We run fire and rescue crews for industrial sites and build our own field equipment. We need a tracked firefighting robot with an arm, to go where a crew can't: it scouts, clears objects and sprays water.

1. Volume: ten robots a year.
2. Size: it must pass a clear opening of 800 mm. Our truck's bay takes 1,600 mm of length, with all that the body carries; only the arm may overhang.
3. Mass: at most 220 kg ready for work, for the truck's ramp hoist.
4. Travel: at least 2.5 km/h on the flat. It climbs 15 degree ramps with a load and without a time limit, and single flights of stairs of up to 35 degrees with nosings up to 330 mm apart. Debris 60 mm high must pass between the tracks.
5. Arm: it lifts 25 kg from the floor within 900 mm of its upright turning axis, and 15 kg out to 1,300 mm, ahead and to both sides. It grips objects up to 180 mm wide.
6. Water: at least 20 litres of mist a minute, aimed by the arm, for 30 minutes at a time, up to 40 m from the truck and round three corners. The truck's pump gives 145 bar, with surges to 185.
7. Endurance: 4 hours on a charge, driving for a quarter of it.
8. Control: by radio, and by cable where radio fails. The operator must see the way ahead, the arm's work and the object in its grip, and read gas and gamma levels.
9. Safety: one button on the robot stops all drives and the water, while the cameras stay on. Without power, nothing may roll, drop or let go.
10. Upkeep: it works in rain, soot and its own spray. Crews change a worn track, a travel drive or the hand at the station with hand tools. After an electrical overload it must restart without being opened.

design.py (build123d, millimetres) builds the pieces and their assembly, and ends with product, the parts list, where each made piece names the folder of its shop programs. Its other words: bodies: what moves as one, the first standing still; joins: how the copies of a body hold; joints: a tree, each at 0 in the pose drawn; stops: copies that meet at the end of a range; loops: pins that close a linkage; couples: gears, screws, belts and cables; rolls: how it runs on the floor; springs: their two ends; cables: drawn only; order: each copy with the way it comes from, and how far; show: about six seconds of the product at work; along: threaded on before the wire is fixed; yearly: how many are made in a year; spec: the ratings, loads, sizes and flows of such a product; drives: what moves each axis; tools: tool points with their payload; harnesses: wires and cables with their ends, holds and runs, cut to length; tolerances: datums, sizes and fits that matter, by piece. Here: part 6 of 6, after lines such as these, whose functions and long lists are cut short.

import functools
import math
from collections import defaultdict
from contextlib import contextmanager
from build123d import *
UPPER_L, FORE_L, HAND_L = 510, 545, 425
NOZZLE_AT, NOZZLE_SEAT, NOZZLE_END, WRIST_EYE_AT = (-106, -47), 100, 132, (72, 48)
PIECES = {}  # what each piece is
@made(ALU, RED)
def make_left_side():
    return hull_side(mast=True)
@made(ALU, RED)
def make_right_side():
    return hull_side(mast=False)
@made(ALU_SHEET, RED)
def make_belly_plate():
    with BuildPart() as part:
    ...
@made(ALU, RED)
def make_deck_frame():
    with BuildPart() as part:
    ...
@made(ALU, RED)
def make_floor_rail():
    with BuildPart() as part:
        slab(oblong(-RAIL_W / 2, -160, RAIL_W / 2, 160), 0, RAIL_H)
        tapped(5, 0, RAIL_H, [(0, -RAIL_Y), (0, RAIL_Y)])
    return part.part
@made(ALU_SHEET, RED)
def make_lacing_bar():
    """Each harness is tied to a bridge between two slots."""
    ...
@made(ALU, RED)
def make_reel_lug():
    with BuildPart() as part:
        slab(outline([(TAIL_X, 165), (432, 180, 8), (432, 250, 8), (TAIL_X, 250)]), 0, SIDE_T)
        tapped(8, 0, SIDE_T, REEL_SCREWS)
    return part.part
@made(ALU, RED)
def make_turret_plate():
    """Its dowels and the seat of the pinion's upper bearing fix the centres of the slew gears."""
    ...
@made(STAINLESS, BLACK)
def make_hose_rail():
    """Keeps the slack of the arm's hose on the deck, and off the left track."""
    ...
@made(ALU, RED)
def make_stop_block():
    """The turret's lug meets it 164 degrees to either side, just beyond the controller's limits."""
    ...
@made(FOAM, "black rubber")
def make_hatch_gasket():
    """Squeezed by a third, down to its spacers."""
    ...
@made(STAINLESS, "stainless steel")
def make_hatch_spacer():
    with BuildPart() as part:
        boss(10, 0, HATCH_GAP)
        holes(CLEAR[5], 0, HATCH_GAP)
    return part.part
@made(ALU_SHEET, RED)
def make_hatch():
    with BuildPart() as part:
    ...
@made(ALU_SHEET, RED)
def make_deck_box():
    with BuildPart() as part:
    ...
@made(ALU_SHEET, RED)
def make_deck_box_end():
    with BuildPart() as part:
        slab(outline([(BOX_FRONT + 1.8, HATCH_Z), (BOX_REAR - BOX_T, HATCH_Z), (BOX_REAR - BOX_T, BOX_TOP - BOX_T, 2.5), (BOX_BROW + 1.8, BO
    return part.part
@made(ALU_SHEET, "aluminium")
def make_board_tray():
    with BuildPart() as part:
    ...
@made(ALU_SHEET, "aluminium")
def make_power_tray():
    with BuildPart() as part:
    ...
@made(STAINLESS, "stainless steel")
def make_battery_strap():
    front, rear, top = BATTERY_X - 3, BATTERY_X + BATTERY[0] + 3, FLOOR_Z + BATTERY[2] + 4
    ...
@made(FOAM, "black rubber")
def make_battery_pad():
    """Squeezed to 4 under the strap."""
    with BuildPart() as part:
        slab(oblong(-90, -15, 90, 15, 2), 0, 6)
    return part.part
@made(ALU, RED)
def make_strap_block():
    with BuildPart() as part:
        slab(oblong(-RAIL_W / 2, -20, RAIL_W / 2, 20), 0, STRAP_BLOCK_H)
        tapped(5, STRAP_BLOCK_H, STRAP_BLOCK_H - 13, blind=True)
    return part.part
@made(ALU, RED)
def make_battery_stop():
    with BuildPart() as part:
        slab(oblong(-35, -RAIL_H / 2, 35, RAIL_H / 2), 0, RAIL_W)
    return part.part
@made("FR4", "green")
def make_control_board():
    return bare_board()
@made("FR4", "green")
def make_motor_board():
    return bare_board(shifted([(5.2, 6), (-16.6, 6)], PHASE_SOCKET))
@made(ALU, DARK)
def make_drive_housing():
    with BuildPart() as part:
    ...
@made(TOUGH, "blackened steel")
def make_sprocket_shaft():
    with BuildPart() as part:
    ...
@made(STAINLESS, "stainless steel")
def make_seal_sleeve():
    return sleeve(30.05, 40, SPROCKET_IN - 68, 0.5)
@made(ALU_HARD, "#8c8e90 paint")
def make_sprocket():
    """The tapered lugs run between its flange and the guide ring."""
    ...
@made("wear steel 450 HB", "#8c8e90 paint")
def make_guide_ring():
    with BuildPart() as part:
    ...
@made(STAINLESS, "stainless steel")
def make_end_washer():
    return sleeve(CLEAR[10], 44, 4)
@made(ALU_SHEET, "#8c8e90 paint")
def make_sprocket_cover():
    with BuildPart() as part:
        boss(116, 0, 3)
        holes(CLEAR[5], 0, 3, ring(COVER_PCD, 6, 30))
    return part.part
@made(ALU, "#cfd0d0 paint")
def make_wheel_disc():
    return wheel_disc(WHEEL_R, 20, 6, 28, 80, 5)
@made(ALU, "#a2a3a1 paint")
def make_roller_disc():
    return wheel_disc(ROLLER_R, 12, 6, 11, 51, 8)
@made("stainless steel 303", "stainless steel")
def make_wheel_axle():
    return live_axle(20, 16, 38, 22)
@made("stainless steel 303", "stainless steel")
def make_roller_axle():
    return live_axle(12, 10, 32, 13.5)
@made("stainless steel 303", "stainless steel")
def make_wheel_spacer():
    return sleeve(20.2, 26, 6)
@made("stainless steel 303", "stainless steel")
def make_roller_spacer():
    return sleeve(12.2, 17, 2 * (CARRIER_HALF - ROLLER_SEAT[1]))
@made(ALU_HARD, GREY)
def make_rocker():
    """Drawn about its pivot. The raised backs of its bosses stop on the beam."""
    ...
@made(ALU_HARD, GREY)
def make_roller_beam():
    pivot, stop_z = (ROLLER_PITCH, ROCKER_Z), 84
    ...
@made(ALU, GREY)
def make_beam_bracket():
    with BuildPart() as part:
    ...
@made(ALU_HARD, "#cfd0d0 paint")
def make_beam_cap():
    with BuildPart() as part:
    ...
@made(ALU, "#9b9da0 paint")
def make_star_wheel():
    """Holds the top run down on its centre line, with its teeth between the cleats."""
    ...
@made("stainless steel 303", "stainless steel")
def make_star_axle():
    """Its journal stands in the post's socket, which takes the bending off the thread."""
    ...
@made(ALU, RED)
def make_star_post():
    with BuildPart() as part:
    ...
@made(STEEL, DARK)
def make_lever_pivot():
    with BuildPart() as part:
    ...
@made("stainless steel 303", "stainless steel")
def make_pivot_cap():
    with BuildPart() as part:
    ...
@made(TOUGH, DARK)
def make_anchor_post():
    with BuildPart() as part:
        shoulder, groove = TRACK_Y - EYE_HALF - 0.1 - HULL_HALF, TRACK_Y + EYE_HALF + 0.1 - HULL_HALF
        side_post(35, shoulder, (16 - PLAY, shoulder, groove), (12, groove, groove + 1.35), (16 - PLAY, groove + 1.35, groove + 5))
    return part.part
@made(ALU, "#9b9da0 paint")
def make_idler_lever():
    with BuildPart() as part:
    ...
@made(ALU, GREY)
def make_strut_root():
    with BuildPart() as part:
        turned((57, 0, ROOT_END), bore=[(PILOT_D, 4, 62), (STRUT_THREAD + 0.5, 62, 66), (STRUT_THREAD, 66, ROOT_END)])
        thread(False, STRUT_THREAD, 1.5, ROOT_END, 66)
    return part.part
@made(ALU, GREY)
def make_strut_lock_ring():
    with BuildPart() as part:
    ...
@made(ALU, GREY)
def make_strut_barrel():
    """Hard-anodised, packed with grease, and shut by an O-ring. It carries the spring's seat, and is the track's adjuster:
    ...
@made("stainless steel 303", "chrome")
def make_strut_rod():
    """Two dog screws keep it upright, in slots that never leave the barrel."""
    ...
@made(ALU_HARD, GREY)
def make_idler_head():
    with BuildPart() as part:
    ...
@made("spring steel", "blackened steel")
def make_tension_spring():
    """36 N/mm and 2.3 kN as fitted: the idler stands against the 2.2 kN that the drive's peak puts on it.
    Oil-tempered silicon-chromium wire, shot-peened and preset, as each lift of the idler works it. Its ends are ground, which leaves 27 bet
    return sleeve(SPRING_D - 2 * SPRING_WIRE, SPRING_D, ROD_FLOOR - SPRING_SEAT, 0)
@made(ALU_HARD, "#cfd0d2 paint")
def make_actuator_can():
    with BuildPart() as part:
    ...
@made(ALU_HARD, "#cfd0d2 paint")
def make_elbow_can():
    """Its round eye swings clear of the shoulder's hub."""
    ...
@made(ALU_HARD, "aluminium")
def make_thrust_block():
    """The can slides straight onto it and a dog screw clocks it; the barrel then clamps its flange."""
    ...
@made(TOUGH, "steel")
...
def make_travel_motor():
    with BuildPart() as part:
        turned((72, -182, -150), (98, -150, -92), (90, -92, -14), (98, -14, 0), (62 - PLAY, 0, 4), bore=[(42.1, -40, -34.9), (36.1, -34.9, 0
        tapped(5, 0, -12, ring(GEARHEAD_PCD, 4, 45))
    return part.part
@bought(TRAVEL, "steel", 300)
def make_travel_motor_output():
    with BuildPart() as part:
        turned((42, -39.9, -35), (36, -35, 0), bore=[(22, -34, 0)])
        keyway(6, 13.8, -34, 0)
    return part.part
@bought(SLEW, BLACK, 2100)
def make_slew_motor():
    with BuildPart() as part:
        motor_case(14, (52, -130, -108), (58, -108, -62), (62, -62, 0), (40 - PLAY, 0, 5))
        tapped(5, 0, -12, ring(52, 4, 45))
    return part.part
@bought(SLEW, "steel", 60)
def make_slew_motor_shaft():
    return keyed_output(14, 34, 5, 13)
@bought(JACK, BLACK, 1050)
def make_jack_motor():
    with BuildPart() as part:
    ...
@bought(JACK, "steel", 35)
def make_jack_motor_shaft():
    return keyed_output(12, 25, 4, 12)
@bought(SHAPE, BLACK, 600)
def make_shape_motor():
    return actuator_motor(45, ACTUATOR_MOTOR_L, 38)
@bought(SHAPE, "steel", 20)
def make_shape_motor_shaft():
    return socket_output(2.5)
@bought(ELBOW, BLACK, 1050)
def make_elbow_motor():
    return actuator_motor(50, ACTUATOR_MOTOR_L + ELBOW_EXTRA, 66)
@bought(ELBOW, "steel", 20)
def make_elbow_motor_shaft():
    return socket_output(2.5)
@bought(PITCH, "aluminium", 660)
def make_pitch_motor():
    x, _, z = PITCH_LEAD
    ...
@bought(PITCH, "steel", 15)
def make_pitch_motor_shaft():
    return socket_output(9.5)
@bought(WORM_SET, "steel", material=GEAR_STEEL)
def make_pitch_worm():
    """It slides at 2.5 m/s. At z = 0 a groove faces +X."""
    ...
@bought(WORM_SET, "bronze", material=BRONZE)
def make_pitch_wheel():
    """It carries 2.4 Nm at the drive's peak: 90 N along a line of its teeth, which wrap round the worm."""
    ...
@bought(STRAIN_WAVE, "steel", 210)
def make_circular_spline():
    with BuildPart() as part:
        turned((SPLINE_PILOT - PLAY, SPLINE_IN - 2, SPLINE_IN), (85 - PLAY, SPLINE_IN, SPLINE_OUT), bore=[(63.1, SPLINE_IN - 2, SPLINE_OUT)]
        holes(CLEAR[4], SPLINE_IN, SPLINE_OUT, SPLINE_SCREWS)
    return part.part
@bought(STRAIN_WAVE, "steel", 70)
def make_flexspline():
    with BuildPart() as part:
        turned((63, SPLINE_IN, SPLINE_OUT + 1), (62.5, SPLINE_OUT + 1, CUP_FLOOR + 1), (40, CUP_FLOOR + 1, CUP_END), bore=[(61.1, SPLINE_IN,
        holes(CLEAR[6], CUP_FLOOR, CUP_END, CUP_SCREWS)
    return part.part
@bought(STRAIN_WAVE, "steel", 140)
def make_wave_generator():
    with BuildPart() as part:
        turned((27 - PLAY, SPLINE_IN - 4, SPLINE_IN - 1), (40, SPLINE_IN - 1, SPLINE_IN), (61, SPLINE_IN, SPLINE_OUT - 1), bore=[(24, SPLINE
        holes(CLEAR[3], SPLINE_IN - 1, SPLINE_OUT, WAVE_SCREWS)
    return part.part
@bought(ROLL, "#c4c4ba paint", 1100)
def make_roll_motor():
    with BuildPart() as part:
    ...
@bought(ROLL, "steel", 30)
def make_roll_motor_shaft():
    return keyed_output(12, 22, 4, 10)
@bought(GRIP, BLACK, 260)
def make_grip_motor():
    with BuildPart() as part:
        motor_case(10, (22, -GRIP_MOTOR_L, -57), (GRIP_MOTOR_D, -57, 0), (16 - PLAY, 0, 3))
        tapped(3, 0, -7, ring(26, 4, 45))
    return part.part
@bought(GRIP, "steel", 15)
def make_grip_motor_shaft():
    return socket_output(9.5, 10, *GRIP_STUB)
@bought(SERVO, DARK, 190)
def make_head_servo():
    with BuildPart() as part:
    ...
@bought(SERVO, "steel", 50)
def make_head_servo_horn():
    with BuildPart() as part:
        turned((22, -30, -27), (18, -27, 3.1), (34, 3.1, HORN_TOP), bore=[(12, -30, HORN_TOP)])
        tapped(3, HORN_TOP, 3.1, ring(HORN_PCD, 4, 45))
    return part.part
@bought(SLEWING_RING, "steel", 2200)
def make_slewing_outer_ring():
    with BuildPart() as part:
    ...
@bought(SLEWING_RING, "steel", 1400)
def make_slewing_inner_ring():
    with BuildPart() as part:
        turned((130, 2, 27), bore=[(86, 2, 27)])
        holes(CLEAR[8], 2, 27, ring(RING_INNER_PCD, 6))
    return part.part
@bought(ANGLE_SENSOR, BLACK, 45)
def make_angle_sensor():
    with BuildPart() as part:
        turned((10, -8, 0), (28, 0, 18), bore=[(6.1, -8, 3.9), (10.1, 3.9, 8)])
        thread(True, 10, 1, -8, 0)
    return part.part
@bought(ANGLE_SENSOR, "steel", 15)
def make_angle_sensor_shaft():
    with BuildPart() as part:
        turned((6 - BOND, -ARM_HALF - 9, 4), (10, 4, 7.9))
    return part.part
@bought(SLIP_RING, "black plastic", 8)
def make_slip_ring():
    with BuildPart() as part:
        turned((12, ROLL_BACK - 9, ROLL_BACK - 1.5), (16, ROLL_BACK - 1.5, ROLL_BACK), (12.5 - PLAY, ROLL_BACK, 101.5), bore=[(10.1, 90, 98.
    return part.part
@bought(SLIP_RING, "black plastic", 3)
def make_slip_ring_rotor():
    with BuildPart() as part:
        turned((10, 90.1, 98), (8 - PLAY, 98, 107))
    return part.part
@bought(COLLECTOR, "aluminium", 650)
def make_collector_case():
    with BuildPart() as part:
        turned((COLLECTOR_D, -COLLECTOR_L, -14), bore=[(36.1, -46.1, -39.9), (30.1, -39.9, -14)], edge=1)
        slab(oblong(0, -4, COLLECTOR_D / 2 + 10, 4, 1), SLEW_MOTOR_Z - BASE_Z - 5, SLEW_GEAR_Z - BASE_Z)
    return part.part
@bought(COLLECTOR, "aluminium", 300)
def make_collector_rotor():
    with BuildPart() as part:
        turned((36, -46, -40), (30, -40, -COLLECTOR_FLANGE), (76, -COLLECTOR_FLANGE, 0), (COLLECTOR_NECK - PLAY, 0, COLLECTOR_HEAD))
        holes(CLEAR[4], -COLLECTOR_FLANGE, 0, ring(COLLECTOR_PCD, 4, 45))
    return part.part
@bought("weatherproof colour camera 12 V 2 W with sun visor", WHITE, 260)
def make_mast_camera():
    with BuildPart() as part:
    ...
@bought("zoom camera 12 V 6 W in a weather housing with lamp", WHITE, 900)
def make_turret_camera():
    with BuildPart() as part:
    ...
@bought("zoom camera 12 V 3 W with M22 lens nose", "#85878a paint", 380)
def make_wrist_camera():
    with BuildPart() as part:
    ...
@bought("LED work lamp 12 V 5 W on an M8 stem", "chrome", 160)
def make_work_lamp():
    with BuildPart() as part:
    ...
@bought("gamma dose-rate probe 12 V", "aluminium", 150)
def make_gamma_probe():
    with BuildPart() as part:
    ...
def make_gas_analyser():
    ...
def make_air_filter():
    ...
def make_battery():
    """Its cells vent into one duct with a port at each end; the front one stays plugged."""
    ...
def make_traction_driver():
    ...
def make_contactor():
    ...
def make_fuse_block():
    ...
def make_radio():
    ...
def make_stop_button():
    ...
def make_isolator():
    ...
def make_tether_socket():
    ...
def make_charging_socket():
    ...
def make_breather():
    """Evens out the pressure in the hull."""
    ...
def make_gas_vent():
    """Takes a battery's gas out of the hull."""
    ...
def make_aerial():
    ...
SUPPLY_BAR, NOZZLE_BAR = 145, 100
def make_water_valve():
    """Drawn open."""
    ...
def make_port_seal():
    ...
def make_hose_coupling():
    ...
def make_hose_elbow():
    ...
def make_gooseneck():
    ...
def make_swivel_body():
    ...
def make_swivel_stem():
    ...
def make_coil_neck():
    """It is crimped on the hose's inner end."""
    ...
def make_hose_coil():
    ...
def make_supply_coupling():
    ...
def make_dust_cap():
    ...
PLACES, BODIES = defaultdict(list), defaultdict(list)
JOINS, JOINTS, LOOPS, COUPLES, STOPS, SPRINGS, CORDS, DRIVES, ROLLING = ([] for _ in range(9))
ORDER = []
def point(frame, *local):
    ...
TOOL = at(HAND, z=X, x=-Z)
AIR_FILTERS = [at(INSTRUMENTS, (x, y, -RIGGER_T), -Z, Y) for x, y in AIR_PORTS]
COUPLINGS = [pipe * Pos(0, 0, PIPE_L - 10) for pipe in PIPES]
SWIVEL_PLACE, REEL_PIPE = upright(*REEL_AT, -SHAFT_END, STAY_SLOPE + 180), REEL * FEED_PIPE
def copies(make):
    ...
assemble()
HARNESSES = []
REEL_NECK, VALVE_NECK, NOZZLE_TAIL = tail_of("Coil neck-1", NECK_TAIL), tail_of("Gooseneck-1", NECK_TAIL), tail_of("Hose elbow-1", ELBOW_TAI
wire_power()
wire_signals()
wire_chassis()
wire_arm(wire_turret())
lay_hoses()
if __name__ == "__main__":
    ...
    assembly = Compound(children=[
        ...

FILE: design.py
        *copies(make_gas_analyser),  # Gas analyser
        *copies(make_air_filter),  # Air filter
        *copies(make_battery),  # Battery
        *copies(make_traction_driver),  # Traction driver
        *copies(make_contactor),  # Contactor
        *copies(make_fuse_block),  # Fuse block
        *copies(make_radio),  # Radio
        *copies(make_stop_button),  # Stop button
        *copies(make_isolator),  # Isolator
        *copies(make_tether_socket),  # Tether socket
        *copies(make_charging_socket),  # Charging socket
        *copies(make_breather),  # Breather
        *copies(make_gas_vent),  # Gas vent
        *copies(make_aerial),  # Aerial
        *copies(make_water_valve),  # Water valve
        *copies(make_port_seal),  # Port seal
        *copies(make_hose_coupling),  # Hose coupling
        *copies(make_hose_elbow),  # Hose elbow
        *copies(make_gooseneck),  # Gooseneck
        *copies(make_swivel_body),  # Swivel body
        *copies(make_swivel_stem),  # Swivel stem
        *copies(make_coil_neck),  # Coil neck
        *copies(make_hose_coil),  # Hose coil
        *copies(make_supply_coupling),  # Supply coupling
        *copies(make_dust_cap),  # Dust cap
        *copies(cap_screw(8, 20)),  # Cap screw M8x20
        *copies(grommet(20, 10, 5.5)),  # Grommet 20x10x5.5
        *copies(cap_screw(4, 40)),  # Cap screw M4x40
        *copies(cap_screw(3, 8)),  # Cap screw M3x8
        *copies(cap_screw(3, 12)),  # Cap screw M3x12
        *copies(cable_clamp(5)),  # Cable clamp 5
        *copies(cap_screw(4, 25)),  # Cap screw M4x25
        *copies(button_screw(6, 20)),  # Button screw M6x20
        *copies(lock_nut(6)),  # Lock nut M6
        *copies(cap_screw(4, 12)),  # Cap screw M4x12
        *copies(button_screw(3, 8)),  # Button screw M3x8
        *copies(set_screw(8, 30)),  # Set screw M8x30
        *copies(cap_screw(8, 25)),  # Cap screw M8x25
        *copies(bearing_ring(6206, "outer")),  # Bearing 6206 outer ring
        *copies(bearing_ring(6206, "inner")),  # Bearing 6206 inner ring
        *copies(key(6, 6, 25)),  # Key 6x6x25
        *copies(key(8, 7, 25)),  # Key 8x7x25
        *copies(cap_screw(5, 25)),  # Cap screw M5x25
        *copies(cap_screw(6, 20)),  # Cap screw M6x20
        *copies(button_screw(5, 12)),  # Button screw M5x12
        *copies(cap_screw(10, 25)),  # Cap screw M10x25
        *copies(dowel(10, 20)),  # Dowel 10x20
        *copies(bush(12.05, 14, 14)),  # Bush 12.05x14x14
        *copies(dowel(12, 30)),  # Dowel 12x30
        *copies(bearing_ring(6001, "outer")),  # Bearing 6001 outer ring
        *copies(bearing_ring(6001, "inner")),  # Bearing 6001 inner ring
        *copies(lock_nut(10)),  # Lock nut M10
        *copies(bearing_ring(6004, "outer")),  # Bearing 6004 outer ring
        *copies(bearing_ring(6004, "inner")),  # Bearing 6004 inner ring
        *copies(lock_nut(16)),  # Lock nut M16
        *copies(dowel(10, 45)),  # Dowel 10x45
        *copies(cap_screw(8, 130)),  # Cap screw M8x130
        *copies(cap_screw(8, 22)),  # Cap screw M8x22
        *copies(bush(30, 34, 30)),  # Bush 30x34x30
        *copies(cap_screw(12, 35)),  # Cap screw M12x35
        *copies(dog_screw(10, 10)),  # Dog screw M10x10
        *copies(bearing_ring(7201, "outer")),  # Bearing 7201 outer ring
        *copies(bearing_ring(7201, "inner")),  # Bearing 7201 inner ring
        *copies(thin_nut(12, "x1")),  # Thin nut M12x1
        *copies(button_screw(4, 40)),  # Button screw M4x40
        *copies(grommet(9, 5, 4.5)),  # Grommet 9x5x4.5
        *copies(dog_screw(6, 8)),  # Dog screw M6x8
        *copies(make_actuator_vent),  # Actuator vent
        *copies(thin_nut(12)),  # Thin nut M12
        *copies(e_clip(12)),  # E clip 12
        *copies(bush(20, 24, 50)),  # Bush 20x24x50
        *copies(grommet(20, 10, 4.5)),  # Grommet 20x10x4.5
        *copies(panel_nut(26)),  # Panel nut M26
        *copies(panel_nut(20)),  # Panel nut M20
        *copies(panel_nut(10)),  # Panel nut M10
        *copies(cap_screw(4, 10)),  # Cap screw M4x10
        *copies(button_screw(3, 6)),  # Button screw M3x6
        *copies(button_screw(6, 10)),  # Button screw M6x10
        *copies(bearing_ring(6805, "outer")),  # Bearing 6805 outer ring
        *copies(bearing_ring(6805, "inner")),  # Bearing 6805 inner ring
        *copies(dowel(6, 20)),  # Dowel 6x20
        *copies(make_diamond_pin),  # Diamond pin
        *copies(cable_clamp(9.5)),  # Cable clamp 9.5
        *copies(cable_clamp(7.5)),  # Cable clamp 7.5
        *copies(button_screw(8, 20)),  # Button screw M8x20
        *copies(bearing_ring(6006, "outer")),  # Bearing 6006 outer ring
        *copies(bearing_ring(6006, "inner")),  # Bearing 6006 inner ring
        *copies(bush(16.05, 18, 20)),  # Bush 16.05x18x20
        *copies(dowel(16, 80)),  # Dowel 16x80
        *copies(key(4, 4, 10)),  # Key 4x4x10
        *copies(thin_nut(10, "x1")),  # Thin nut M10x1
        *copies(button_screw(5, 16)),  # Button screw M5x16
        *copies(cap_screw(5, 16)),  # Cap screw M5x16
        *copies(cap_screw(5, 60)),  # Cap screw M5x60
        *copies(cap_screw(8, 70)),  # Cap screw M8x70
        *copies(button_screw(5, 20)),  # Button screw M5x20
        *copies(cap_screw(6, 55)),  # Cap screw M6x55
        *copies(cap_screw(6, 18)),  # Cap screw M6x18
        *copies(button_screw(6, 12)),  # Button screw M6x12
        *copies(grommet(9, 5, 5.5)),  # Grommet 9x5x5.5
        *copies(cable_clamp(6)),  # Cable clamp 6
        *copies(cable_clamp(9)),  # Cable clamp 9
        *copies(bearing_ring(6005, "outer")),  # Bearing 6005 outer ring
        *copies(bearing_ring(6005, "inner")),  # Bearing 6005 inner ring
        *copies(hard_dowel(12, 50)),  # Hard dowel 12x50
        *copies(bearing_ring(6807, "outer")),  # Bearing 6807 outer ring
        *copies(bearing_ring(6807, "inner")),  # Bearing 6807 inner ring
        *copies(bearing_ring(6908, "outer")),  # Bearing 6908 outer ring
        *copies(bearing_ring(6908, "inner")),  # Bearing 6908 inner ring
        *copies(dowel(4, 16)),  # Dowel 4x16
        *copies(cap_screw(3, 16)),  # Cap screw M3x16
        *copies(bearing_ring(6808, "outer")),  # Bearing 6808 outer ring
        *copies(bearing_ring(6808, "inner")),  # Bearing 6808 inner ring
        *copies(strong_screw(4, 50)),  # Strong screw M4x50
        *copies(strong_screw(6, 40)),  # Strong screw M6x40
        *copies(button_screw(6, 16)),  # Button screw M6x16
        *copies(hard_dowel(10, 30)),  # Hard dowel 10x30
        *copies(cap_screw(3, 10)),  # Cap screw M3x10
        *copies(bush(10.05, 14, 15)),  # Bush 10.05x14x15
        *copies(cap_screw(5, 40)),  # Cap screw M5x40
        *copies(cable_clamp(5.5)),  # Cable clamp 5.5
        *copies(sunk_screw(3, 8)),  # Sunk screw M3x8
        *copies(cap_screw(4, 16)),  # Cap screw M4x16
        *copies(thin_nut(6)),  # Thin nut M6
        *copies(dowel(8, 30)),  # Dowel 8x30
        *copies(hard_dowel(5, 30)),  # Hard dowel 5x30
        *copies(bush(8.05, 10, 18)),  # Bush 8.05x10x18
        *copies(dowel(8, 40)),  # Dowel 8x40
        *copies(cap_screw(4, 60)),  # Cap screw M4x60
        *copies(button_screw(4, 10)),  # Button screw M4x10
        *copies(grommet(20, 3, 3.5)),  # Grommet 20x3x3.5
        *copies(panel_nut(22)),  # Panel nut M22
        *copies(button_screw(5, 8)),  # Button screw M5x8
        *copies(hard_dowel(10, 120)),  # Hard dowel 10x120
        *copies(cap_screw(6, 25)),  # Cap screw M6x25
        *copies(e_clip(4)),  # E clip 4
        *copies(cap_screw(8, 16)),  # Cap screw M8x16
    ])

product = {
    "name": "Tracked firefighting robot with arm",
    "yearly": 10,
    "pieces": PIECES,
    "bodies": BODIES,
    "joins": JOINS,
    "joints": JOINTS,
    "stops": STOPS,
    "loops": LOOPS,
    "couples": COUPLES,
    "springs": SPRINGS,
    "cables": CORDS,
    "harnesses": HARNESSES,
    "drives": DRIVES,
    "tools": [{"on": "Palm base-1", "at": point(TOOL, 0, 0, HAND_L - 55), "payload_kg": 25}],  # within 900 of the turret; beyond that 15, against tipping
    "rolls": {"along": [-1, 0, 0], "wheels": ROLLING},
    "order": ORDER,
    "tolerances": {"together": [  # each pair of dowel holes is reamed through both pieces while they are bolted up
        ["Left side", "Beam bracket"], ["Right side", "Beam bracket"], ["Roller beam", "Beam bracket"], ["Roller beam", "Beam cap"],
        ["Turret plate", "Slew mount"], ["Roll case", "Roll nose"],
    ]},
    "show": [
        {"move": {"roll": 300, "mast pan": 40, "grip": 55}, "seconds": 1.1},
        {"move": {"turret": 35, "shoulder": -32, "elbow": -15, "wrist pitch": 20, "wrist roll": 90, "mast camera tilt": -20, "turret camera tilt": -15}, "seconds": 1.5},
        {"move": {"grip": -10}, "seconds": 0.6},
        {"move": {"turret": -30, "shoulder": 10, "elbow": -35, "wrist pitch": 60, "wrist roll": 0, "mast pan": -25, "mast camera tilt": 15, "turret camera tilt": 20}, "seconds": 1.5},
        {"move": {"roll": 0, "turret": 0, "shoulder": 0, "elbow": 0, "wrist pitch": 0, "grip": 0, "mast pan": 0, "mast camera tilt": 0, "turret camera tilt": 0}, "seconds": 1.1},
    ],
    "spec": {
        "grams": 190000,
        "volts": 24,
        "run_hours": 4,
        "flows": [  # the rigid stretches of one line, from the reel through the valve to the nozzle
            {"of": "water", "bar": SUPPLY_BAR, "in": point(REEL_NECK, 0, 0, COUPLING_L - 2), "out": point(SWIVEL_PLACE, SWIVEL_TAIL - 2, 0, SWIVEL_AXIS)},
            {"of": "water", "bar": SUPPLY_BAR, "in": point(COUPLINGS[1], 0, 0, COUPLING_L - 2), "out": point(VALVE_NECK, 0, 0, COUPLING_L - 2)},
            {"of": "water", "bar": NOZZLE_BAR, "in": point(NOZZLE_TAIL, 0, 0, COUPLING_L - 2), "out": point(TOOL, *NOZZLE_AT, NOZZLE_END - 1)},
            {"of": "air", "in": point(AIR_FILTERS[0], -4, 0, 4.8), "out": point(AIR_FILTERS[1], -4, 0, 4.8)},  # the gas analyser's sample
        ],
    },
}
